**Product**
An inflatable pipe plug with a hand bulb pump, for smoke leak tests on engines. It closes an intake duct, exhaust pipe or filler neck and lets test smoke through its middle.

**Who needs it and why**
Mechanics who look for leaks with a smoke machine. Pipe ends differ on every engine, and one plug should serve most of them.

**Volume**
20,000 a year.

**It must fit**
- Round pipes of 42 to 100 mm bore.
- The smoke machine's tapered nozzle, which pushes into a 4 mm hose bore and holds by friction.

**Targets**
- Seals and stays put against 7 kPa of smoke pressure, with no strap or prop.
- Smoke passage at least 2.5 mm clear from end to end.
- Fully pumped up in the largest pipe in 30 strokes or fewer.
- Squeezing force below 100 N, with one hand.
- Pump no more than 50 mm across where the hand closes round it.
- Rigid part of the plug no more than 140 mm long, to get into crowded engine bays.
- At least 150 mm of free hose to the pump and to the smoke machine, so that hands stay clear of the engine.
- Hoses stay on under a pull of 50 N.
- Whole tool under 200 g, since it may hang from a thin plastic duct.

**Letting the air out**
- The release stays open without being held, as the mechanic needs that hand to pull the plug out.
- It goes from shut to fully open in three turns or fewer, if it turns.
- No part of it can come off in use.

**Environment**
- Workshop use, with oil film on pipe walls, oil-based smoke, dirt and knocks on the bench.
- Smoke must never enter the pump.

**Design reasoning**

**What 100 mm and 7 kPa ask of the rubber**

The largest pipe sets the loads. Smoke at 7 kPa pushes on a 100 mm plug with 0.007 × 7,850 mm² = 55 N, and only friction holds it. To seal, the rubber must press on the wall harder than the smoke does.

The smallest pipe sets the relaxed size. I choose a bladder 40 mm across, which leaves 1 mm all round in a 42 mm pipe. In the 100 mm pipe its outside stretches by 150% and its inside by about 170%, which a soft polychloroprene bears. It resists oil only moderately, so its swelling under an oil film must be measured.

The wall decides the pump. With a shear modulus near 0.4 MPa (about 35 Shore A), a 1.5 mm wall would take 0.4 × 1.5 / 19.25 = 31 kPa just to swell. Pumped to 40 kPa, it would leave only 9 kPa on the pipe, which may not hold on an oily wall. I therefore take a softer grade, near 0.3 MPa (about 25 Shore A). Its wall takes 23 kPa, and 40 kPa leaves about 17 kPa on the pipe. A 3 mm wall would be tougher, but would take 49 kPa by itself, and the hand would pay for it.

**Getting smoke through the middle**

A plain balloon with the smoke hose beside it is simplest, but it leaves leaks along the hose. A loose sleeve round a hose would lengthen as well as widen. So I put a rigid core tube through the bladder. It carries the smoke, fixes the distance between the two ends and makes the rubber grow outward. Air fills the room round the tube, so smoke and pump air never meet.

The tube is 15 mm across with a 5 mm bore and M10 x 1 ends. Its diameter comes from the plastic cap it is tightened against. A torque of 2 Nm clamps with about 2 / (0.2 × 0.010) = 1,000 N. The shoulder bears on 64 mm² outside the O-ring's lead-in, so the cap sees 16 MPa. A 13 mm tube would leave 20 mm² and about 50 MPa, too near acetal's yield.

Aluminium keeps it light: the tube's 10.7 cm³ weigh 29 g. In brass they would weigh 91 g and take the tool past 200 g. Even if the full pressure over a 100 mm bore pulled on it (314 N) on top of the 1,000 N, the weakest end, M10 over an M6 hole, would see 42 MPa, and 6061-T6 yields near 275 MPa.

**Holding soft rubber at both ends**

At the cap, the bladder's mouth sits on a 33.5 mm spigot with two beads. An ear clamp squeezes its 2 mm wall to 1.4 mm over them, and a 35.5 mm collar ahead of the clamp stops both from creeping off, as the clamp would leave the rubber only 0.65 mm there.

At the far end a neck pointing forwards would put a clamp's ear at the very front, where it can catch on the pipe's edge. I turn the neck inward. Its bead drops into a groove in the aluminium nose, whose square wall takes the pull, and a second ear clamp holds it there. I estimate the pull at 115 N in the largest pipe, which a test must confirm. The neck can only be clamped while the bladder is inside out, and that fixes the order of assembly.

**A bulb for one hand**

The bulb is 47 mm across, 82 mm long and holds about 56 ml, of which a stroke moves two thirds, 37 ml. At 40 kPa the air pushes back on about 2,030 mm² with 81 N. With some 10 N for the wall's own stiffness I expect about 91 N.

Strokes set that size. Filling a 100 mm bore over 86 mm of bladder to 40 kPa takes about 860 ml of free air beyond what is already inside. A stroke gives 37 ml at first and 56 − 18.7 × 1.4 = 30 ml at the end. The rubber takes most of its pressure early on, so most strokes are near the lower figure, and I expect 860 ml / 30 ml = 29. A bulb of 42 ml, 41 mm across, would ask for only about 80 N, but would give 22 ml at the end and take nearly 40 strokes, not 30. The third more volume is all in the girth: grown in length as well, the bulb would have 21% more area than the small one and take the grip to about 95 N. Strokes and grip must both be measured, as the strokes pass by only 3% and the grip by 9%.

The outlet valve must hold the bladder's pressure between strokes. A loose ball there would leak until a backflow seated it, so I use a closed rubber sleeve, slit across to leave a flap that shuts by its own spring. At the inlet the bulb has only its recoil to draw air with, so there I use an unsprung 4.5 mm ball that lifts 1.1 mm. A small acetal retainer, the same in both places, holds each valve in.

**A release that stays open and stays on**

A push button must be held while the bladder empties. A needle screw stays where it is left. Its cone shuts a 1 mm orifice between outlet valve and hose, and two turns of 0.6 mm pitch lift it 1.2 mm. Then two stakes in the knob's skirt meet a collar on the boss, overlapping it by 0.6 mm a side, and the knob can go no further.

**Making 20,000 a year**

Rubber and plastics are worth moulds at this number, and the small round metal pieces come off bar-fed lathes.

- The cap is moulded in laser-markable acetal and cored, so that most walls are under 3 mm. Its spigot is moulded plain and the bladder's seat turned afterwards, because slides would leave a seam across the sealing beads. A laser is then to mark its rim, in letters 4 mm high: PUMP ONLY WITH WHOLE BLADDER IN PIPE. The lettering isn't in the model yet.
- The bladder is pressed over a core, in a cavity without a parting line on the sealing band.
- The bulb is pressed round a collapsible mandrel, as its 7.2 mm necks could not pass a solid one.
- The outlet valve is moulded in nitrile rubber, then slit.
- Core tube, nose, barbs, boss and needle are turned. Valve body, inlet housing and knob are turned from ductile C260 brass, because their rims or skirt are formed after fitting. Boss and body are soldered together, then plated.

I buy the nitrile hose (4 x 7.5 mm), the ear clamps, the O-rings and the ball.

**Order of assembly**

1. Screw the core tube into the nose with sealant.
2. Draw the inside-out bladder's neck onto the nose and pinch its clamp.
3. Fit the core's O-ring and screw on the cap. Roll the bladder back over the spigot, and pinch the large clamp.
4. Screw in the smoke barb with sealant and the air barb with its O-ring.
5. Solder and plate valve body and boss, fit outlet valve and retainer, and roll the rim.
6. Press the needle into the knob, screw it into the boss, open it nearly fully and stake the skirt.
7. Drop ball and retainer into the inlet housing and roll its rim. Push both valve pieces into the bulb.
8. Push on the hoses and pinch the three small clamps.

**Check against the brief**

- Pipes of 42 to 100 mm: the 40 mm bladder enters the smallest, and so does the large clamp, 40.6 mm across its ear. Sealing in the largest is to be tested.
- Staying put at 7 kPa: to be tested. If the bladder lays a 40 mm band on a 100 mm pipe, 17 kPa presses with about 210 N, and 55 N needs a friction of 0.26, to be proved on an oiled pipe. Rubber at 0.4 MPa would press with 9 kPa, or 113 N, and need 0.49. Dry rubber should give that; an oily wall may not. If the softer grade slips on oil too, its band needs grooves that let the film escape.
- Nozzle and smoke passage: met. The free hose has the 4 mm bore, and the narrowest point is the smoke barb's 3 mm.
- 30 strokes: 29 estimated in the 100 mm pipe, to be counted. That leaves out the air lost before the inlet ball seats. If the count passes 30, the bulb must grow to 50 mm across, for some 5 N more grip.
- Squeeze below 100 N: about 91 N estimated, to be tested.
- Pump across the hand: met, 47 mm.
- Rigid length: met, 123 mm from barb tip to nose.
- Free hose: met, 194 mm for smoke and 178 mm for the pump.
- 50 N on the hoses: to be tested. Each clamp squeezes the wall over the barb's crests from 1.5 to 1.0 mm.
- Mass: met, 168 g.
- Release: met for staying open and for its two turns. Stakes make it captive, but the torque that they and the needle's press fit bear must still be worked out and tested.
- Smoke kept out of the pump: met, by separate passages.
- Dirt and knocks: not shown. The inlet's 2 mm hole has no filter, so grit can reach the ball's seat. It needs a screen, and the whole tool a drop test.

Weak spots remain. A bladder pumped up outside a pipe balloons at about 23 kPa, and there is no gauge or relief valve to warn of it. It can burst beside the hand, and a relief valve set above 40 kPa would not open. The warning planned for the cap's rim therefore says to pump only with the whole bladder inside a pipe, and a free bladder must be shown to stand 60 strokes, twice what the largest pipe may take. If it bursts sooner, a cloth sleeve must limit its girth. The unsprung inlet ball needs a brisk squeeze to seat. The bulb's necks hold by stretch alone, so they belong in the pull test too.

design.py (build123d, millimetres) builds the pieces and their assembly, and ends with product, the parts list, where each made piece names the folder of its shop programs. Its other words: bodies: what moves as one, the first standing still; joins: how the copies of a body hold; joints: a tree, each at 0 in the pose drawn; holds_by: the pair that keeps a setting, or hand, or load; stops: copies that meet at the end of a range; order: each copy with the way it comes from, and how far; show: about six seconds of the product at work; set: formed after fitting; tube: a soft hose that may be pinched shut; limbs: a latch, tab or flap that bends as part of its piece; yearly: how many are made in a year; spec: the ratings, loads, sizes and flows of such a product.

FILE: design.py
"""Inflatable bladder adapter for smoke leak tests, with its hand bulb and bleed valve."""
from math import radians, sin, tan

from build123d import *


# Hoses and barbs: the 4 mm bore of the free hose takes a smoke machine's tapered nozzle; the clamps squeeze the hoses by a third
HOSE_D, HOSE_BORE, CUFF_D, CUFF_RUN_OUT = 7.5, 4, 7.8, 3
BARB_D, BARB_CREST, BARB_L, BARB_PITCH, BARB_TEETH = 4.6, 5.2, 11, 3, 3
HEX_H, STUD_L, LAND, EDGE = 2.5, 14, 0.2, 0.3
TAP_LEAD = 3  # pitches that a blind hole is tapped beyond the end of its screw
SMOKE_THREAD, SMOKE_PITCH, SMOKE_HEX, SMOKE_BORE = 6, 1, 8, 3  # M6
AIR_THREAD, AIR_PITCH, AIR_HEX, AIR_BARB_BORE = 5, 0.8, 9, 2.5  # M5

# Cap: the large clamp squeezes the bladder's mouth by 30% onto the spigot's two beads, behind a collar that stops both
CAP_D, CAP_L, CAP_CHAMFER, PORT_R, PORT_ANGLE = 45, 9.5, 1.8, 12, 127
CAP_WALL, ROOT_R, DRAFT, HUB_D, HUB_L, RIB_T = 2.8, 0.8, 1, 15, 24, 1.4
PORT_D, PORT_BORE, PORT_BORE_L, CORING_W, CORING_R = 8, 5.5, 9, 2.4, 1
SPIGOT_D, SPIGOT_BORE, BEAD_CREST, BEAD_R, BEADS_AT = 33.5, 30, 34, 1, (13, 16)
SPIGOT_COLLAR, SPIGOT_COLLAR_AT = 35.5, 19.8
CORD, CORE_SEAL, CORE_GLAND, AIR_SEAL, AIR_GLAND, GLAND_L = 1.5, 8.5, 11.1, 4, 6.4, 2  # O-rings squeezed by a fifth
LEAD_IN, LEAD_IN_ANGLE, PILOT_PLAY = 1.2, 20, 0.3  # the glands' mouths are wider than their rings (ISO 3601-2)
SPIGOT_END, GLAND_DEPTH, SEAL_DEPTH = HEX_H + HUB_L, LEAD_IN + GLAND_L, LEAD_IN + GLAND_L / 2

# Bladder, nose and core: smoke runs through the core, air fills the room round it; for pipes of 42 to 100 mm
BLADDER_D, BLADDER_L, SHOULDER_R, LIP_L, LIP_R = 40, 86, 5.5, 1.5, 0.5
WAIST_D, WAIST_L, WAIST_R, BLEND_L, BLEND_R = 37, 9, 3, 4.5, 12
BLADDER_WALL, END_WALL, MOUTH_BORE, NECK_BORE, NECK_L = 1.5, 2.5, 33, 16.6, 15
NOSE_D, NOSE_L, NOSE_R = 17, 16.5, 1
NOSE_COLLAR, NOSE_COLLAR_L, NECK_BEAD_H, NECK_BEAD_L, NECK_BEAD_AT = 21, 2, 2, 2.5, 6.5
CORE_D, CORE_BORE, CORE_THREAD, CORE_PITCH, CORE_TIP = 15, 5, 10, 1, 18  # M10 x 1
NOSE_AT = CAP_L + BLADDER_L
CORE_L = NOSE_AT - NECK_L + CORE_TIP - HEX_H
CORE_TAP, NOSE_TAP = STUD_L + TAP_LEAD * SMOKE_PITCH, CORE_TIP + TAP_LEAD * CORE_PITCH

# Bulb: it holds 56 ml, of which a stroke moves about 37; its swell is (radius, length) from neck to neck
BULB_L, BULB_NECK_D, BULB_BLEND = 82, 12, 5
BULB_SWELL = [(BULB_NECK_D / 2, 9), (13.4, 16), (20.4, 27), (23.7, 43), (20, 59), (13.6, 68), (BULB_NECK_D / 2, 73.5)]
BULB_WALL = 2.4

# Valve body, inlet housing and their check valves
BODY_D, BODY_L, BODY_R, BLEED_AT, FLANGE_D, FLANGE_L = 10, 12.5, 0.5, 6, 9.5, 0.6
SHANK_D, SHANK_CREST, SHANK_L, SHANK_PITCH, SHANK_TEETH = 8.4, 9, 10, 4, 2
AIR_BORE, POCKET_D, CHAMBER_D, OUTLET_DEPTH, INLET_DEPTH, BALL_D = 2, 6.5, 5, 11, 6.5, 4.5
RETAINER_D, RETAINER_BORE, RETAINER_L, RETAINER_BAR = 6.3, 4.5, 2, 1
SLEEVE_D, SLEEVE_L, SLEEVE_WALL, SLEEVE_LIP_D, SLEEVE_LIP_L, LIP_SQUEEZE = 4.2, 8, 0.8, 6.2, 2.4, 0.4
SLIT, SLIT_AT, SLIT_DEPTH, FLAP_SWING = 0.02, 6.7, 3.2, 10
POCKET_DEPTH = RETAINER_L + SLEEVE_LIP_L - LIP_SQUEEZE
DRILL_POINT = 118
BALL_SEATED = INLET_DEPTH + CHAMBER_D / 2 / tan(radians(DRILL_POINT / 2)) - BALL_D / 2 / sin(radians(DRILL_POINT / 2))
BALL_LIFT = BALL_SEATED - BALL_D / 2 - RETAINER_L

# Bleed valve: heights from the foot of the boss
SOCKET_D, BOSS_D, KNOB_AT = 5.5, 5.4, 4.5
KNOB_D, KNOB_L, KNURL_L, SKIRT_D, SKIRT_L = 11, 8.5, 6, 8.5, 1.7
FLUTES, FLUTE_DEPTH, GROOVE_W = 41, 0.25, 0.4
BOSS_FOOT, BOSS_L, COLLAR_D, VENT_D, VENT_AT = 2, 9.8, 7.2, 1, 3.5
STAKES_APART, STAKE_L, PUNCH_R = 6, 1.2, 1.5
ORIFICE, SEAT_AT = 1, 1  # the point seals on the orifice's edge, and bears on the whole cone if forced
KNOB_BORE, KNOB_DEPTH, BLEED_BORE = 7.5, 5.8, 1.5
NEEDLE_THREAD, NEEDLE_PITCH, THREAD_AT, BLEED_TURNS = 3.5, 0.6, 4.4, 2  # M3.5
STEM_D, TIP_D, POINT_ANGLE, HEAD_HOLE, HEAD_D = 2.2, 0.4, DRILL_POINT - 2, 4, 4.08
BOSS_FLOOR = SEAT_AT + (NEEDLE_THREAD - NEEDLE_PITCH - ORIFICE) / 2 / tan(radians(DRILL_POINT / 2))
RIM = (SKIRT_D - KNOB_BORE) / 2
COLLAR_AT = KNOB_AT + STAKE_L + BLEED_TURNS * NEEDLE_PITCH
BOSS_TAP = BOSS_L - THREAD_AT + TAP_LEAD * NEEDLE_PITCH

# Ear clamps as pinched: the hooks, the band's end and the tongue lie at these angles from the ear
LARGE_CLAMP = dict(bore=36.8, width=7, band=0.6, ear=7.5, dimple=5, window=2.2, hooks=(22, 32, 44), end=56, tongue=-48)
SMALL_CLAMP = dict(bore=7.2, width=5, band=0.5, ear=4, dimple=2, window=1.7, hooks=(48, 90), end=115, tongue=-110)
EAR_H, CAP_CLAMP_AT, VALVE_CLAMP_AT = 2.6, 6, 3
LARGE_EAR, SMOKE_EAR, AIR_EAR, VALVE_EAR = 70, -10, -90, -160  # where each ear points
NECK_CLAMP = dict(LARGE_CLAMP, bore=20.5, hooks=(38, 56, 76), end=98, tongue=-84)
NECK_CLAMP_AT, NECK_EAR = 8.8, 180

PLUG = Pos(48, 57.5, 22.7) * Rot(Z=30) * Rot(X=91.7)
PUMP = Pos(-41, -13, 13.8) * Rot(Z=30) * Rot(X=75) * Rot(Z=-30)
SMOKE_ROUTE = [(24, 87, 21), (-6, 98, 15), (-38, 96, 8.5), (-73, 83, 4.2), (-96, 63, 4.7), (-113, 35, 10)]
PUMP_ROUTE = [(20.5, 82, 30), (-6, 93, 26), (-33.5, 87.5, 20), (-53.5, 69, 14), (-61.5, 44, 9), (-58, 17.5, 5)]
SMOKE_PORT = PLUG * Rot(X=180)
AIR_PORT = PLUG * Rot(Z=PORT_ANGLE) * Pos(X=PORT_R) * Rot(X=180)
VALVE_PORT = PUMP * Pos(Z=-BODY_L) * Rot(X=180)
BLEED = PUMP * Pos(BOSS_FOOT, 0, -BLEED_AT) * Rot(Y=90)
OUTLET = PUMP * Pos(Z=SHANK_L - POCKET_DEPTH + SLEEVE_LIP_L) * Rot(X=180)
INLET = PUMP * Pos(Z=BULB_L - SHANK_L)

UP = (Align.CENTER, Align.CENTER, Align.MIN)


def ridges(root, crest, tip, pitch, count):
    """Saw teeth as (radius, z), from the tip at z = tip; a negative pitch runs toward -z."""
    way, back = (1 if pitch > 0 else -1), (crest - root) / 2
    points = [(root / 2 - LAND, tip)]
    for k in range(1, count + 1):
        z = tip + k * pitch
        points += [(crest / 2, z - way * (back + LAND)), (crest / 2, z - way * back), (root / 2, z)]
    return points


def stud(thread, pitch, tip, shoulder):
    """A male thread as (radius, z), from its chamfered tip to the relief at its shoulder."""
    way, depth = (1 if shoulder > tip else -1), 0.65 * pitch
    crest, root, relief = thread / 2, thread / 2 - depth, shoulder - way * 2 * pitch
    return [(root, tip), (crest, tip + way * depth), (crest, relief - way * depth), (root, relief), (root, shoulder)]


def sealed_stud(thread, pitch, tip, shoulder, gland):
    """A stud along +z whose relief seats an O-ring; a pilot under the shoulder pushes the ring past the gland's lead-in."""
    pilot = (gland - PILOT_PLAY) / 2
    return [*stud(thread, pitch, tip, shoulder - LEAD_IN), (pilot, shoulder - LEAD_IN), (pilot, shoulder)]


def neck_seat(d, end):
    """Where nose and bladder meet, as (radius, z): a bead in a groove whose square wall takes the pull, then a round collar."""
    land, rise = d / 2, (NOSE_COLLAR - NOSE_D) / 2
    floor, wall, flank = land - NECK_BEAD_H, end - NECK_BEAD_AT, end - NOSE_COLLAR_L
    return [(land, end - NECK_L, LIP_R), (land, wall - NECK_BEAD_L - NECK_BEAD_H, LIP_R), (floor, wall - NECK_BEAD_L, LIP_R),
            (floor, wall, LIP_R), (land, wall, ROOT_R), (land, flank - rise, NOSE_R), (land + rise, flank, NOSE_R), (land + rise, end, NOSE_R)]


def drilled(d, mouth, bottom):
    """Half section of a blind hole along z that ends in the drill's point."""
    point = d / 2 / tan(radians(DRILL_POINT / 2)) * (1 if bottom > mouth else -1)
    return [(0, mouth), (d / 2, mouth), (d / 2, bottom), (0, bottom + point)]


def half_section(*points):
    """A sketch of (radius, z) corners, to be revolved about z; a third number rounds that corner."""
    with BuildSketch(Plane.XZ) as sketch:
        with BuildLine():
            Polyline([p[:2] for p in points], close=True)
        make_face()
        for r, z, radius in (p for p in points if len(p) == 3):
            fillet(sketch.vertices().sort_by_distance((r, z, 0))[0], radius)
    return sketch.sketch


def rolled_rim(z, way):
    """Section of the rim at a shank's end, as rolled in over its retainer."""
    inner, outer, top = POCKET_D / 2 - RIM, POCKET_D / 2 + RIM, z + way * RIM
    return half_section((inner, z), (outer, z), (outer, top, 0.8 * RIM), (inner, top))


def make_cap():
    rim, spigot, collar, web, floor = CAP_D / 2, SPIGOT_D / 2, SPIGOT_COLLAR / 2, HEX_H + CAP_WALL, CAP_L - CAP_WALL
    dish, lean, flare = rim - CAP_WALL, tan(radians(DRAFT)) * CAP_L, tan(radians(LEAD_IN_ANGLE)) * LEAD_IN
    with BuildPart() as cap:
        # The back is dished to sink the barbs' hexagons, and grooved to core the flange, whose flat front seats the bladder
        revolve(half_section(
            (0, HEX_H), (dish - CORING_W, HEX_H), (dish - CORING_W + lean, floor, ROOT_R), (dish - lean, floor, ROOT_R), (dish, 0),
            (rim - CAP_CHAMFER, 0), (rim - lean, CAP_CHAMFER), (rim, CAP_L), (spigot, CAP_L, LIP_R),
            (spigot, SPIGOT_COLLAR_AT - (collar - spigot), ROOT_R), (collar, SPIGOT_COLLAR_AT, ROOT_R),
            (collar, SPIGOT_END - CAP_WALL), (spigot, SPIGOT_END, LIP_R), (0, SPIGOT_END)), Axis.Z)
        with BuildPart(mode=Mode.SUBTRACT) as pocket:  # coring between hub, air port and ribs
            with BuildSketch(Plane.XY.offset(SPIGOT_END)):
                Circle(SPIGOT_BORE / 2)
                Circle(HUB_D / 2, mode=Mode.SUBTRACT)
                with Locations((PORT_R, 0)):
                    Circle(PORT_D / 2, mode=Mode.SUBTRACT)
                Rectangle(SPIGOT_D, RIB_T, mode=Mode.SUBTRACT)
                Rectangle(RIB_T, SPIGOT_D, mode=Mode.SUBTRACT)
                offset(amount=-CORING_R)  # round corners
                offset(amount=CORING_R)
            extrude(amount=web - SPIGOT_END, taper=DRAFT)
            fillet(pocket.edges().group_by(Axis.Z)[0], CORING_R / 2)
        with Locations(*[(0, 0, z) for z in BEADS_AT]):  # sealing beads
            Torus(BEAD_CREST / 2 - BEAD_R, BEAD_R)
        for mouth, d, gland in ((Pos(Z=SPIGOT_END), CORE_THREAD, CORE_GLAND), (Pos(PORT_R, 0, HEX_H) * Rot(X=180), AIR_THREAD, AIR_GLAND)):
            with Locations(mouth):  # a tapped hole, with a gland and lead-in for its O-ring
                CounterSinkHole(gland / 2, gland / 2 + flare, GLAND_DEPTH, 2 * LEAD_IN_ANGLE)
                Hole(d / 2)
        with BuildSketch(Plane.XY.offset(SPIGOT_END)), Locations((PORT_R, 0)):  # the air port is plain beyond the barb's stud
            Circle(PORT_BORE / 2)
        extrude(amount=-PORT_BORE_L, taper=DRAFT, mode=Mode.SUBTRACT)
    return cap.part


def make_bladder():
    outer, inner, waist, mouth = BLADDER_D / 2, BLADDER_D / 2 - BLADDER_WALL, WAIST_D / 2, MOUTH_BORE / 2
    neck, floor = NECK_BORE / 2 + END_WALL, BLADDER_L - END_WALL
    with BuildPart() as bladder:
        # The far neck points inward, and an ear clamp keeps its bead in the nose's groove
        revolve(half_section(
            (mouth, 0), (outer, 0), (outer, LIP_L - LIP_R, LIP_R), (waist, LIP_L), (waist, WAIST_L, WAIST_R),
            (outer, WAIST_L + BLEND_L, BLEND_R), (outer, BLADDER_L, SHOULDER_R), *neck_seat(NECK_BORE, BLADDER_L)[::-1],
            (neck, BLADDER_L - NECK_L, ROOT_R), (neck, floor - END_WALL, ROOT_R), (neck + END_WALL, floor, ROOT_R),
            (inner, floor, SHOULDER_R - BLADDER_WALL), (inner, WAIST_L + BLEND_L + BLADDER_WALL, BLEND_R), (mouth, WAIST_L, WAIST_R)), Axis.Z)
    return bladder.part


def make_core_tube():
    with BuildPart() as core:
        rear = sealed_stud(CORE_THREAD, CORE_PITCH, 0, HUB_L, CORE_GLAND)
        front = stud(CORE_THREAD, CORE_PITCH, CORE_L, CORE_L - CORE_TIP)
        revolve(half_section((CORE_BORE / 2, 0), *rear, (CORE_D / 2, HUB_L), (CORE_D / 2, CORE_L - CORE_TIP),
                             *front[::-1], (CORE_BORE / 2, CORE_L)), Axis.Z)
        Cylinder(SMOKE_THREAD / 2, CORE_TAP, align=UP, mode=Mode.SUBTRACT)
    return core.part


def make_nose():
    with BuildPart() as nose:
        seat = neck_seat(NOSE_D, 0)
        revolve(half_section((0, -NECK_L), *seat, (NOSE_D / 2, 0, EDGE), (NOSE_D / 2, NOSE_L, NOSE_R), (0, NOSE_L)), Axis.Z)
        with Locations((0, 0, NOSE_L)):  # smoke outlet
            CounterSinkHole((CORE_THREAD - CORE_PITCH) / 2, CORE_THREAD / 2, counter_sink_angle=90)
        with Locations((0, 0, -NECK_L)):
            Cylinder(CORE_THREAD / 2, NOSE_TAP, align=UP, mode=Mode.SUBTRACT)
    return nose.part


def make_o_ring(bore):
    with BuildPart() as ring:
        Torus((bore + CORD) / 2, CORD / 2)
    return ring.part


def barb(screw, hexagon, bore):
    """A hose barb that stands on z = 0, with its hexagon and stud below."""
    with BuildPart() as fitting:
        teeth = ridges(BARB_D, BARB_CREST, BARB_L, -BARB_PITCH, BARB_TEETH)
        revolve(half_section((0, BARB_L), *teeth, (BARB_D / 2, 0), *screw[::-1], (0, -HEX_H - STUD_L)), Axis.Z)
        with BuildSketch():
            RegularPolygon(hexagon / 2, 6, major_radius=False)
        extrude(amount=-HEX_H)
        Hole(bore / 2)
    return fitting.part


def make_smoke_barb():
    return barb(stud(SMOKE_THREAD, SMOKE_PITCH, -HEX_H - STUD_L, -HEX_H), SMOKE_HEX, SMOKE_BORE)


def make_air_barb():
    return barb(sealed_stud(AIR_THREAD, AIR_PITCH, -HEX_H - STUD_L, -HEX_H, AIR_GLAND), AIR_HEX, AIR_BARB_BORE)


def make_bulb(hollow=True):
    neck = BULB_NECK_D / 2
    with BuildPart() as bulb:
        with BuildSketch(Plane.XZ) as outline:
            with BuildLine():
                Spline(BULB_SWELL)
                Polyline(BULB_SWELL[0], (neck, 0), (0, 0), (0, BULB_L), (neck, BULB_L), BULB_SWELL[-1])
            make_face()
            fillet(outline.vertices().sort_by(Axis.Y)[2:4], BULB_BLEND)
        revolve(axis=Axis.Z)
        if hollow:
            offset(amount=-BULB_WALL, openings=bulb.faces().filter_by(Plane.XY))
        fillet(bulb.edges().group_by(Axis.Z)[0].sort_by(SortBy.LENGTH)[-1], LIP_R)
    return bulb.part


def make_valve_body():
    tip = -BODY_L - BARB_L
    with BuildPart() as body:
        teeth = ridges(BARB_D, BARB_CREST, tip, BARB_PITCH, BARB_TEETH)
        shank = ridges(SHANK_D, SHANK_CREST, SHANK_L, -SHANK_PITCH, SHANK_TEETH)
        revolve(half_section((0, tip), *teeth, (BARB_D / 2, -BODY_L), (BODY_D / 2, -BODY_L, BODY_R), (BODY_D / 2, 0),
                             (SHANK_D / 2, 0), *shank[::-1], (0, SHANK_L)), Axis.Z)
        with Locations((0, 0, SHANK_L)):  # air passage, and the room of the outlet valve
            CounterBoreHole(AIR_BORE / 2, POCKET_D / 2, POCKET_DEPTH)
        revolve(half_section(*drilled(CHAMBER_D, SHANK_L, SHANK_L - OUTLET_DEPTH)), Axis.Z, mode=Mode.SUBTRACT)
        revolve(rolled_rim(SHANK_L, 1), Axis.Z)
        with Locations(Plane((BODY_D / 2, 0, -BLEED_AT), z_dir=(1, 0, 0))):  # socket of the bleed boss
            CounterBoreHole(BLEED_BORE / 2, SOCKET_D / 2, BODY_D / 2 - BOSS_FOOT, BODY_D / 2)
    return body.part


def make_bleed_boss():
    with BuildPart() as boss:
        Cylinder(BOSS_D / 2, BOSS_L, align=UP)
        with Locations((0, 0, COLLAR_AT)):  # the collar keeps the knob captive
            Cylinder(COLLAR_D / 2, BOSS_L - COLLAR_AT, align=UP)
        ends = boss.edges().filter_by(GeomType.CIRCLE).sort_by(Axis.Z)
        chamfer([ends[0], ends[-1]], EDGE)
        revolve(half_section(*drilled(NEEDLE_THREAD - NEEDLE_PITCH, BOSS_L, BOSS_FLOOR)), Axis.Z, mode=Mode.SUBTRACT)
        with Locations((0, 0, BOSS_L)):  # orifice and thread
            CounterBoreHole(ORIFICE / 2, NEEDLE_THREAD / 2, BOSS_TAP)
        with BuildSketch(Plane.XZ), Locations((0, VENT_AT)):  # vent
            Circle(VENT_D / 2)
        extrude(amount=BOSS_D, mode=Mode.SUBTRACT)
    return boss.part


def make_needle():
    tip, cone = (SEAT_AT + (d - ORIFICE) / 2 / tan(radians(POINT_ANGLE / 2)) for d in (TIP_D, STEM_D))
    head, top = KNOB_AT + KNOB_DEPTH, KNOB_AT + KNOB_L
    with BuildPart() as needle:
        revolve(half_section((0, tip), (TIP_D / 2, tip), (STEM_D / 2, cone), (STEM_D / 2, THREAD_AT),
                             *stud(NEEDLE_THREAD, NEEDLE_PITCH, THREAD_AT, head), (0, head)), Axis.Z)
        with Locations((0, 0, head)):  # the head's straight knurl is drawn plain
            Cylinder(HEAD_D / 2, top - head, align=UP)
        chamfer(needle.edges().filter_by(GeomType.CIRCLE).group_by(SortBy.RADIUS)[-1].sort_by(Axis.Z)[0], EDGE)
    return needle.part


def make_knob(staked=True):
    outer, skirt, knurl = KNOB_D / 2, SKIRT_D / 2, KNOB_L - KNURL_L
    with BuildPart() as knob:
        revolve(half_section(
            (KNOB_BORE / 2, 0), (skirt, 0), (skirt, SKIRT_L), (outer, knurl), (outer, KNOB_L - EDGE), (outer - EDGE, KNOB_L),
            (0, KNOB_L), (0, KNOB_DEPTH), (KNOB_BORE / 2, KNOB_DEPTH)), Axis.Z)
        if staked:  # two opposed punches press the skirt in under the boss's collar
            punches = PolarLocations(STAKES_APART / 2 + RIM + PUNCH_R, 2).locations
            with BuildSketch():
                with Locations(punches):
                    Circle(PUNCH_R + RIM)
                Circle(skirt, mode=Mode.INTERSECT)
            extrude(amount=STAKE_L)
            with Locations(punches):
                Cylinder(PUNCH_R, STAKE_L, align=UP, mode=Mode.SUBTRACT)
        Hole(HEAD_HOLE / 2)
        with BuildSketch(Plane.XZ), Locations((outer, KNOB_L - KNURL_L / 2)):  # ring groove
            Rectangle(2 * EDGE, GROOVE_W)
        revolve(axis=Axis.Z, mode=Mode.SUBTRACT)
        with BuildSketch() as grip:  # straight knurl
            Circle(outer)
            with PolarLocations(outer, FLUTES):
                RegularPolygon(FLUTE_DEPTH, 4, mode=Mode.SUBTRACT)
            fillet(grip.vertices().sort_by(SortBy.DISTANCE)[FLUTES:], FLUTE_DEPTH)
        extrude(amount=KNOB_L, mode=Mode.INTERSECT)
    return knob.part


def make_outlet_check_valve(slit=True):
    """A closed rubber sleeve, slit across so that its tip is a flap: the bulb's air lifts it, the bladder's presses it shut."""
    bore = SLEEVE_D / 2 - SLEEVE_WALL
    with BuildPart() as valve:
        Cylinder(SLEEVE_LIP_D / 2, SLEEVE_LIP_L, align=UP)
        Cylinder(SLEEVE_D / 2, SLEEVE_L, align=UP)
        with Locations(Rot(X=180)):  # the flared mouth clears the retainer's bar, and gives the squeezed lip room
            CounterSinkHole(bore, RETAINER_BORE / 2, SLEEVE_L - SLEEVE_WALL)
        if slit:  # a knife cut that takes no rubber away and lies shut at rest, drawn as a hairline
            with Locations((0, SLEEVE_D / 2, SLIT_AT)):
                Box(SLEEVE_LIP_D, 2 * SLIT_DEPTH, SLIT, mode=Mode.SUBTRACT)
    return valve.part

def make_inlet_housing():
    with BuildPart() as housing:
        shank = ridges(SHANK_D, SHANK_CREST, 0, SHANK_PITCH, SHANK_TEETH)
        revolve(half_section((0, 0), *shank, (SHANK_D / 2, SHANK_L), (FLANGE_D / 2, SHANK_L),
                             (FLANGE_D / 2, SHANK_L + FLANGE_L), (0, SHANK_L + FLANGE_L)), Axis.Z)
        Hole(AIR_BORE / 2)
        Cylinder(POCKET_D / 2, RETAINER_L, align=UP, mode=Mode.SUBTRACT)
        revolve(half_section(*drilled(CHAMBER_D, 0, INLET_DEPTH)), Axis.Z, mode=Mode.SUBTRACT)  # the ball's seat
        revolve(rolled_rim(0, -1), Axis.Z)
    return housing.part


def make_inlet_ball():
    with BuildPart() as ball:
        Sphere(BALL_D / 2)
    return ball.part

def make_retainer():
    with BuildPart() as retainer:
        with BuildSketch():
            Circle(RETAINER_D / 2)
            Circle(RETAINER_BORE / 2, mode=Mode.SUBTRACT)
            Rectangle(CHAMBER_D, RETAINER_BAR)
        extrude(amount=RETAINER_L)
        chamfer(retainer.faces().sort_by(Axis.Z)[-1].outer_wire().edges(), LAND)
    return retainer.part


def ear_clamp(bore, width, band, ear, dimple, window, hooks, end, tongue):
    outer = bore / 2 + band
    with BuildPart() as clamp:
        with BuildSketch(Plane.XZ), Locations((outer + band / 4, 0)):  # the lapped end of the band
            Rectangle(1.5 * band, width)
        revolve(axis=Axis.Z, revolution_arc=end)
        chamfer(clamp.edges().filter_by(GeomType.LINE).filter_by(Plane.XY).sort_by(Axis.Y)[-2:], width / 6)
        windows = [Rot(Z=angle) * Pos(X=outer) * Rot(Y=90) for angle in hooks]
        with Locations(windows[:-1]):  # square windows, a round one at the band's end, and a hook in each
            Box(window, window, 4 * band, mode=Mode.SUBTRACT)
        with Locations(windows[-1]):
            Cylinder(window / 2, 4 * band, mode=Mode.SUBTRACT)
        with Locations(windows):
            Cylinder(window / 3, 2 * band - LAND / 2)
        with BuildSketch():  # the pinched ear on the band
            with Locations((outer + EAR_H - 1.5 * band, 0)):
                RectangleRounded(3 * band, ear, 1.2 * band)
            with Locations((outer, 0)):
                Rectangle(EAR_H, ear / 2 + band)
                Rectangle(EAR_H + 2 * band, ear / 2 - band, mode=Mode.SUBTRACT)
            with Locations((outer + EAR_H - 1.5 * band, 0)):
                Rectangle(band, ear - 2 * band, mode=Mode.SUBTRACT)
            Circle(outer)
            Circle(bore / 2, mode=Mode.SUBTRACT)
        extrude(amount=width / 2, both=True)
        with BuildSketch(Plane.YZ.offset(outer + EAR_H)):  # the ear's dimple
            SlotOverall(dimple, window - EDGE)
        extrude(amount=-band / 2, mode=Mode.SUBTRACT)
        with BuildSketch(Plane.XZ.rotated((0, 0, tongue))), Locations((outer, width / 4), (outer, -width / 4)):  # seams of the tongue
            Rectangle(band, EDGE)
        revolve(axis=-Axis.Z, revolution_arc=end / 2, mode=Mode.SUBTRACT)
    return clamp.part


def make_large_ear_clamp():
    return ear_clamp(**LARGE_CLAMP)


def make_neck_ear_clamp():
    return ear_clamp(**NECK_CLAMP)


def make_small_ear_clamp():
    return ear_clamp(**SMALL_CLAMP)


def at(place, z=0):
    """The point at z on a place's axis."""
    return (place * Pos(Z=z)).position


def axis(place):
    return place.z_axis.direction


def laid_hose(route, *ports):
    """A hose from its first port along the route, to a second port or a free end; it swells over each barb."""
    home, straight = ports[0].inverse(), BARB_L + CUFF_RUN_OUT
    ports, route = [home * port for port in ports], [at(home * Pos(p)) for p in route]
    arriving = -axis(ports[1]) if ports[1:] else (route[-1] - route[-2]).normalized()
    cuff = half_section((HOSE_BORE / 2, 0), (CUFF_D / 2, 0), (CUFF_D / 2, BARB_L, BLEND_R),
                        (HOSE_D / 2, straight), (HOSE_BORE / 2, straight))
    with BuildPart() as hose:
        with BuildLine() as path:
            Spline(at(ports[0], straight), *route, *[at(port, straight) for port in ports[1:]],
                   tangents=(axis(ports[0]), arriving), tangent_scalars=(1, 1))
        with BuildSketch(Plane.XY.offset(straight)):
            Circle(HOSE_D / 2)
            Circle(HOSE_BORE / 2, mode=Mode.SUBTRACT)
        sweep(path=path.wire())
        for port in ports:
            revolve(port * cuff, port.z_axis)
    return hose.part


def make_smoke_hose():
    return laid_hose(SMOKE_ROUTE, SMOKE_PORT)


def make_pump_hose():
    return laid_hose(PUMP_ROUTE, AIR_PORT, VALVE_PORT)


def thread(male, d, pitch, z0, z1, x=0):
    return {"male": male, "d": d, "pitch": pitch, "from": [x, 0, z0], "to": [x, 0, z1]}


def put(copy, way, travel):
    return {"put": [copy], "from": way, "travel": travel}


if __name__ == "__main__":
    small_clamp, retainer = make_small_ear_clamp(), make_retainer()
    assembly = Compound(children=[
        PLUG * Rot(Z=PORT_ANGLE) * make_cap(),  # Cap-1
        PLUG * Pos(Z=CAP_L) * make_bladder(),  # Bladder-1
        PLUG * Pos(Z=HEX_H) * make_core_tube(),  # Core tube-1
        PLUG * Pos(Z=NOSE_AT) * make_nose(),  # Nose-1
        PLUG * Pos(Z=NOSE_AT - NECK_CLAMP_AT) * Rot(Z=NECK_EAR) * make_neck_ear_clamp(),  # Neck ear clamp-1
        PLUG * Pos(Z=sum(BEADS_AT) / 2) * Rot(Z=LARGE_EAR) * make_large_ear_clamp(),  # Large ear clamp-1
        SMOKE_PORT * make_smoke_barb(),  # Smoke barb-1
        AIR_PORT * make_air_barb(),  # Air barb-1
        PLUG * Pos(Z=SPIGOT_END - SEAL_DEPTH) * make_o_ring(CORE_SEAL),  # Core O-ring-1
        AIR_PORT * Pos(Z=-HEX_H - SEAL_DEPTH) * make_o_ring(AIR_SEAL),  # Barb O-ring-1
        SMOKE_PORT * make_smoke_hose(),  # Smoke hose-1
        AIR_PORT * make_pump_hose(),  # Pump hose-1
        SMOKE_PORT * Pos(Z=CAP_CLAMP_AT) * Rot(Z=SMOKE_EAR) * small_clamp,  # Small ear clamp-1
        AIR_PORT * Pos(Z=CAP_CLAMP_AT) * Rot(X=180) * Rot(Z=AIR_EAR) * small_clamp,  # Small ear clamp-2
        VALVE_PORT * Pos(Z=VALVE_CLAMP_AT) * Rot(Z=VALVE_EAR) * small_clamp,  # Small ear clamp-3
        PUMP * make_valve_body(),  # Valve body-1
        BLEED * make_bleed_boss(),  # Bleed boss-1
        BLEED * make_needle(),  # Needle-1
        BLEED * Pos(Z=KNOB_AT) * make_knob(),  # Knob-1
        OUTLET * make_outlet_check_valve(),  # Outlet check valve-1
        PUMP * Pos(Z=SHANK_L) * Rot(X=180) * retainer,  # Retainer-1
        PUMP * make_bulb(),  # Bulb-1
        INLET * make_inlet_housing(),  # Inlet housing-1
        INLET * Pos(Z=RETAINER_L + BALL_D / 2) * make_inlet_ball(),  # Inlet ball-1
        INLET * retainer,  # Retainer-2
    ])

SQUEEZE = {"inlet": BALL_LIFT, "flap": FLAP_SWING}
REFILL = dict.fromkeys(SQUEEZE, 0)
VENTING, HOLDING = {"bleed": 360 * BLEED_TURNS}, {"bleed": 0}
IN_BULB, IN_BLADDER = at(PUMP, BULB_L / 2), at(PLUG * Pos(X=PORT_R), NOSE_AT / 2)

product = {
    "name": "Inflatable bladder adapter with hand bulb",
    "yearly": 20000,
    "pieces": {
        "Cap": {"folder": "cap", "material": "acetal (POM)", "finish": "#1446b9 plastic",
                "threads": [thread(False, CORE_THREAD, CORE_PITCH, HEX_H, SPIGOT_END - GLAND_DEPTH),
                            thread(False, AIR_THREAD, AIR_PITCH, HEX_H + GLAND_DEPTH, SPIGOT_END - PORT_BORE_L, PORT_R)]},
        "Bladder": {"folder": "bladder", "material": "rubber CR", "finish": "black rubber"},
        "Core tube": {"folder": "core_tube", "material": "aluminium 6061-T6", "finish": "aluminium",
                      "threads": [thread(True, CORE_THREAD, CORE_PITCH, 0, HUB_L - LEAD_IN),
                                  thread(False, SMOKE_THREAD, SMOKE_PITCH, 0, CORE_TAP),
                                  thread(True, CORE_THREAD, CORE_PITCH, CORE_L - CORE_TIP, CORE_L)]},
        "Nose": {"folder": "nose", "material": "aluminium 6061-T6", "finish": "black anodised",
                 "threads": [thread(False, CORE_THREAD, CORE_PITCH, -NECK_L, NOSE_TAP - NECK_L)]},
        "Smoke barb": {"folder": "smoke_barb", "material": "brass C360", "finish": "brass",
                       "threads": [thread(True, SMOKE_THREAD, SMOKE_PITCH, -HEX_H - STUD_L, -HEX_H)]},
        "Air barb": {"folder": "air_barb", "material": "brass C360", "finish": "brass",
                     "threads": [thread(True, AIR_THREAD, AIR_PITCH, -HEX_H - STUD_L, -HEX_H - LEAD_IN)]},
        "Bulb": {"folder": "bulb", "material": "rubber CR", "finish": "black rubber"},
        "Valve body": {"folder": "valve_body", "material": "brass C260", "finish": "nickel", "set": True},
        "Bleed boss": {"folder": "bleed_boss", "material": "brass C360", "finish": "nickel",
                       "threads": [thread(False, NEEDLE_THREAD, NEEDLE_PITCH, BOSS_L - BOSS_TAP, BOSS_L)]},
        "Needle": {"folder": "needle", "material": "brass C360", "finish": "brass",
                   "threads": [thread(True, NEEDLE_THREAD, NEEDLE_PITCH, THREAD_AT, KNOB_AT + KNOB_DEPTH)]},
        "Knob": {"folder": "knob", "material": "brass C260", "finish": "nickel", "set": True},
        "Outlet check valve": {"folder": "outlet_valve", "material": "rubber NBR", "finish": "black rubber"},
        "Inlet housing": {"folder": "inlet_housing", "material": "brass C260", "finish": "nickel", "set": True},
        "Retainer": {"folder": "retainer", "material": "acetal (POM)", "finish": "white plastic"},
        "Inlet ball": {"bought": "ground NBR valve ball 4.5", "material": "rubber NBR", "finish": "black rubber"},
        "Core O-ring": {"bought": f"ORING {CORE_SEAL}x{CORD}", "material": "rubber NBR"},
        "Barb O-ring": {"bought": f"ORING {AIR_SEAL}x{CORD}", "material": "rubber NBR"},
        "Smoke hose": {"bought": "NBR hose 4 x 7.5, cut to 205", "material": "rubber NBR", "finish": "black rubber", "tube": HOSE_D},
        "Pump hose": {"bought": "NBR hose 4 x 7.5, cut to 200", "material": "rubber NBR", "finish": "black rubber", "tube": HOSE_D},
        # The clamps are named by their open size and drawn as pinched
        "Large ear clamp": {"bought": "single-ear hose clamp 39.6 x 7", "material": "stainless steel 304", "finish": "stainless steel"},
        "Neck ear clamp": {"bought": "single-ear hose clamp 22.6 x 7", "material": "stainless steel 304", "finish": "stainless steel"},
        "Small ear clamp": {"bought": "single-ear hose clamp 8.7 x 5", "material": "stainless steel 304", "finish": "stainless steel"},
    },
    "bodies": {"tool": [], "knob": ["Knob-1", "Needle-1"], "ball": ["Inlet ball-1"]},
    "joins": [
        ["Core tube-1", "Nose-1", "glue"], ["Smoke barb-1", "Core tube-1", "glue"],  # anaerobic sealant in the threads
        # Each ear clamp holds its rubber on the spigot or barb inside it
        ["Bladder-1", "Nose-1", "clamp"], ["Neck ear clamp-1", "Bladder-1", "clamp"],
        ["Bladder-1", "Cap-1", "clamp"], ["Large ear clamp-1", "Bladder-1", "clamp"],
        ["Smoke hose-1", "Smoke barb-1", "clamp"], ["Small ear clamp-1", "Smoke hose-1", "clamp"],
        ["Pump hose-1", "Air barb-1", "clamp"], ["Small ear clamp-2", "Pump hose-1", "clamp"],
        ["Pump hose-1", "Valve body-1", "clamp"], ["Small ear clamp-3", "Pump hose-1", "clamp"],
        ["Bleed boss-1", "Valve body-1", "solder"],  # soft solder, before plating
        ["Needle-1", "Knob-1", "press"],
        ["Valve body-1", "Retainer-1", "stake"], ["Inlet housing-1", "Retainer-2", "stake"],  # rims rolled in all round
        ["Bulb-1", "Valve body-1", "press"], ["Bulb-1", "Inlet housing-1", "press"],  # necks stretched over ridges
    ],
    "joints": [
        {"name": "bleed", "type": "screw", "on": "tool", "moves": "knob", "at": at(BLEED), "axis": axis(BLEED),
         "pitch": NEEDLE_PITCH, "range": [0, 360 * BLEED_TURNS], "holds_by": ["Needle-1", "Bleed boss-1"]},
        {"name": "inlet", "type": "slide", "on": "tool", "moves": "ball", "at": at(INLET, RETAINER_L + BALL_D / 2), "axis": axis(INLET),
         "range": [0, BALL_LIFT], "holds_by": "load"},
    ],
    "stops": [
        {"joint": "bleed", "at": 0, "between": ["Needle-1", "Bleed boss-1"]},
        {"joint": "bleed", "at": 360 * BLEED_TURNS, "between": ["Knob-1", "Bleed boss-1"]},
        {"joint": "inlet", "at": 0, "between": ["Inlet ball-1", "Retainer-2"]},
        {"joint": "inlet", "at": BALL_LIFT, "between": ["Inlet ball-1", "Inlet housing-1"]},
    ],
    # The bladder goes on inside out and points away from the core, so its neck is clamped and the cap screwed on in the open.
    # It is then rolled back onto the spigot. Threaded pieces are screwed in, and each clamp slides on open
    "order": [
        {"put": ["Nose-1"]},
        put("Core tube-1", -axis(PLUG), 22),
        put("Bladder-1", -axis(PLUG), 100),
        put("Neck ear clamp-1", -axis(PLUG), 100),
        put("Core O-ring-1", -axis(PLUG), 28),
        put("Cap-1", -axis(PLUG), 30),
        put("Large ear clamp-1", axis(PLUG), 105),
        put("Smoke barb-1", -axis(PLUG), 18),
        {"group": "air fitting", "steps": [{"put": ["Air barb-1"]}, put("Barb O-ring-1", axis(PLUG), 15)]},
        put("@air fitting", -axis(PLUG), 18),
        {"group": "smoke line", "steps": [{"put": ["Smoke hose-1"]}, put("Small ear clamp-1", axis(PLUG), 12)]},
        put("@smoke line", -axis(PLUG), 15),
        {"group": "air line", "steps": [
            {"put": ["Pump hose-1"]}, put("Small ear clamp-2", axis(PLUG), 12), put("Small ear clamp-3", axis(PUMP), 12)]},
        put("@air line", -axis(PLUG), 15),
        {"group": "bleed screw", "steps": [{"put": ["Knob-1"]}, put("Needle-1", axis(BLEED), 15)]},
        {"group": "inlet valve", "steps": [
            {"put": ["Inlet housing-1"]}, put("Inlet ball-1", -axis(PUMP), 10), put("Retainer-2", -axis(PUMP), 6)]},
        {"group": "pump", "steps": [
            {"put": ["Valve body-1"]},
            put("Bleed boss-1", axis(BLEED), 6),
            put("Outlet check valve-1", axis(PUMP), 15),
            put("Retainer-1", axis(PUMP), 6),
            put("@bleed screw", axis(BLEED), 12),
            put("Bulb-1", axis(PUMP), 15),
            put("@inlet valve", axis(PUMP), 15)]},
        put("@pump", axis(PUMP), 15),
    ],
    "limbs": [{"name": "flap", "of": "Outlet check valve-1", "box": [[-SLEEVE_D, -SLEEVE_D, SLIT_AT], [SLEEVE_D, SLEEVE_D, SLEEVE_L + 1]],
               "at": at(OUTLET * Pos(Y=SLEEVE_WALL - SLEEVE_D / 2), SLIT_AT), "axis": OUTLET.x_axis.direction, "range": [0, FLAP_SWING]}],
    "show": [{"move": VENTING, "seconds": 1.5}, {"move": HOLDING, "seconds": 1.5},
             *3 * [{"move": SQUEEZE, "seconds": 0.3}, {"move": REFILL, "seconds": 0.3}], {"move": VENTING, "seconds": 1.5}],
    "spec": {
        "grams": 168,
        "loads": [{"in": "Bladder-1", "bar": 0.4},
                  {"on": "Smoke hose-1", "newtons": 50, "at": at(SMOKE_PORT, BARB_L), "way": axis(SMOKE_PORT)}],
        "flows": [
            {"of": "oil smoke", "bar": 0.07, "in": SMOKE_ROUTE[-2], "out": at(PLUG, NOSE_AT + NOSE_L / 2), "bore": SMOKE_BORE},
            {"of": "air", "bar": 0.4, "in": at(INLET, SHANK_L - 1), "out": IN_BULB, "open": REFILL, "shut": SQUEEZE},
            {"of": "air", "bar": 0.4, "in": IN_BULB, "out": IN_BLADDER, "open": SQUEEZE, "shut": REFILL},
            {"of": "air", "bar": 0.4, "in": IN_BLADDER, "out": at(BLEED * Pos(Y=-BOSS_D / 2 + EDGE), VENT_AT),
             "open": VENTING, "shut": HOLDING},
        ],
    },
}
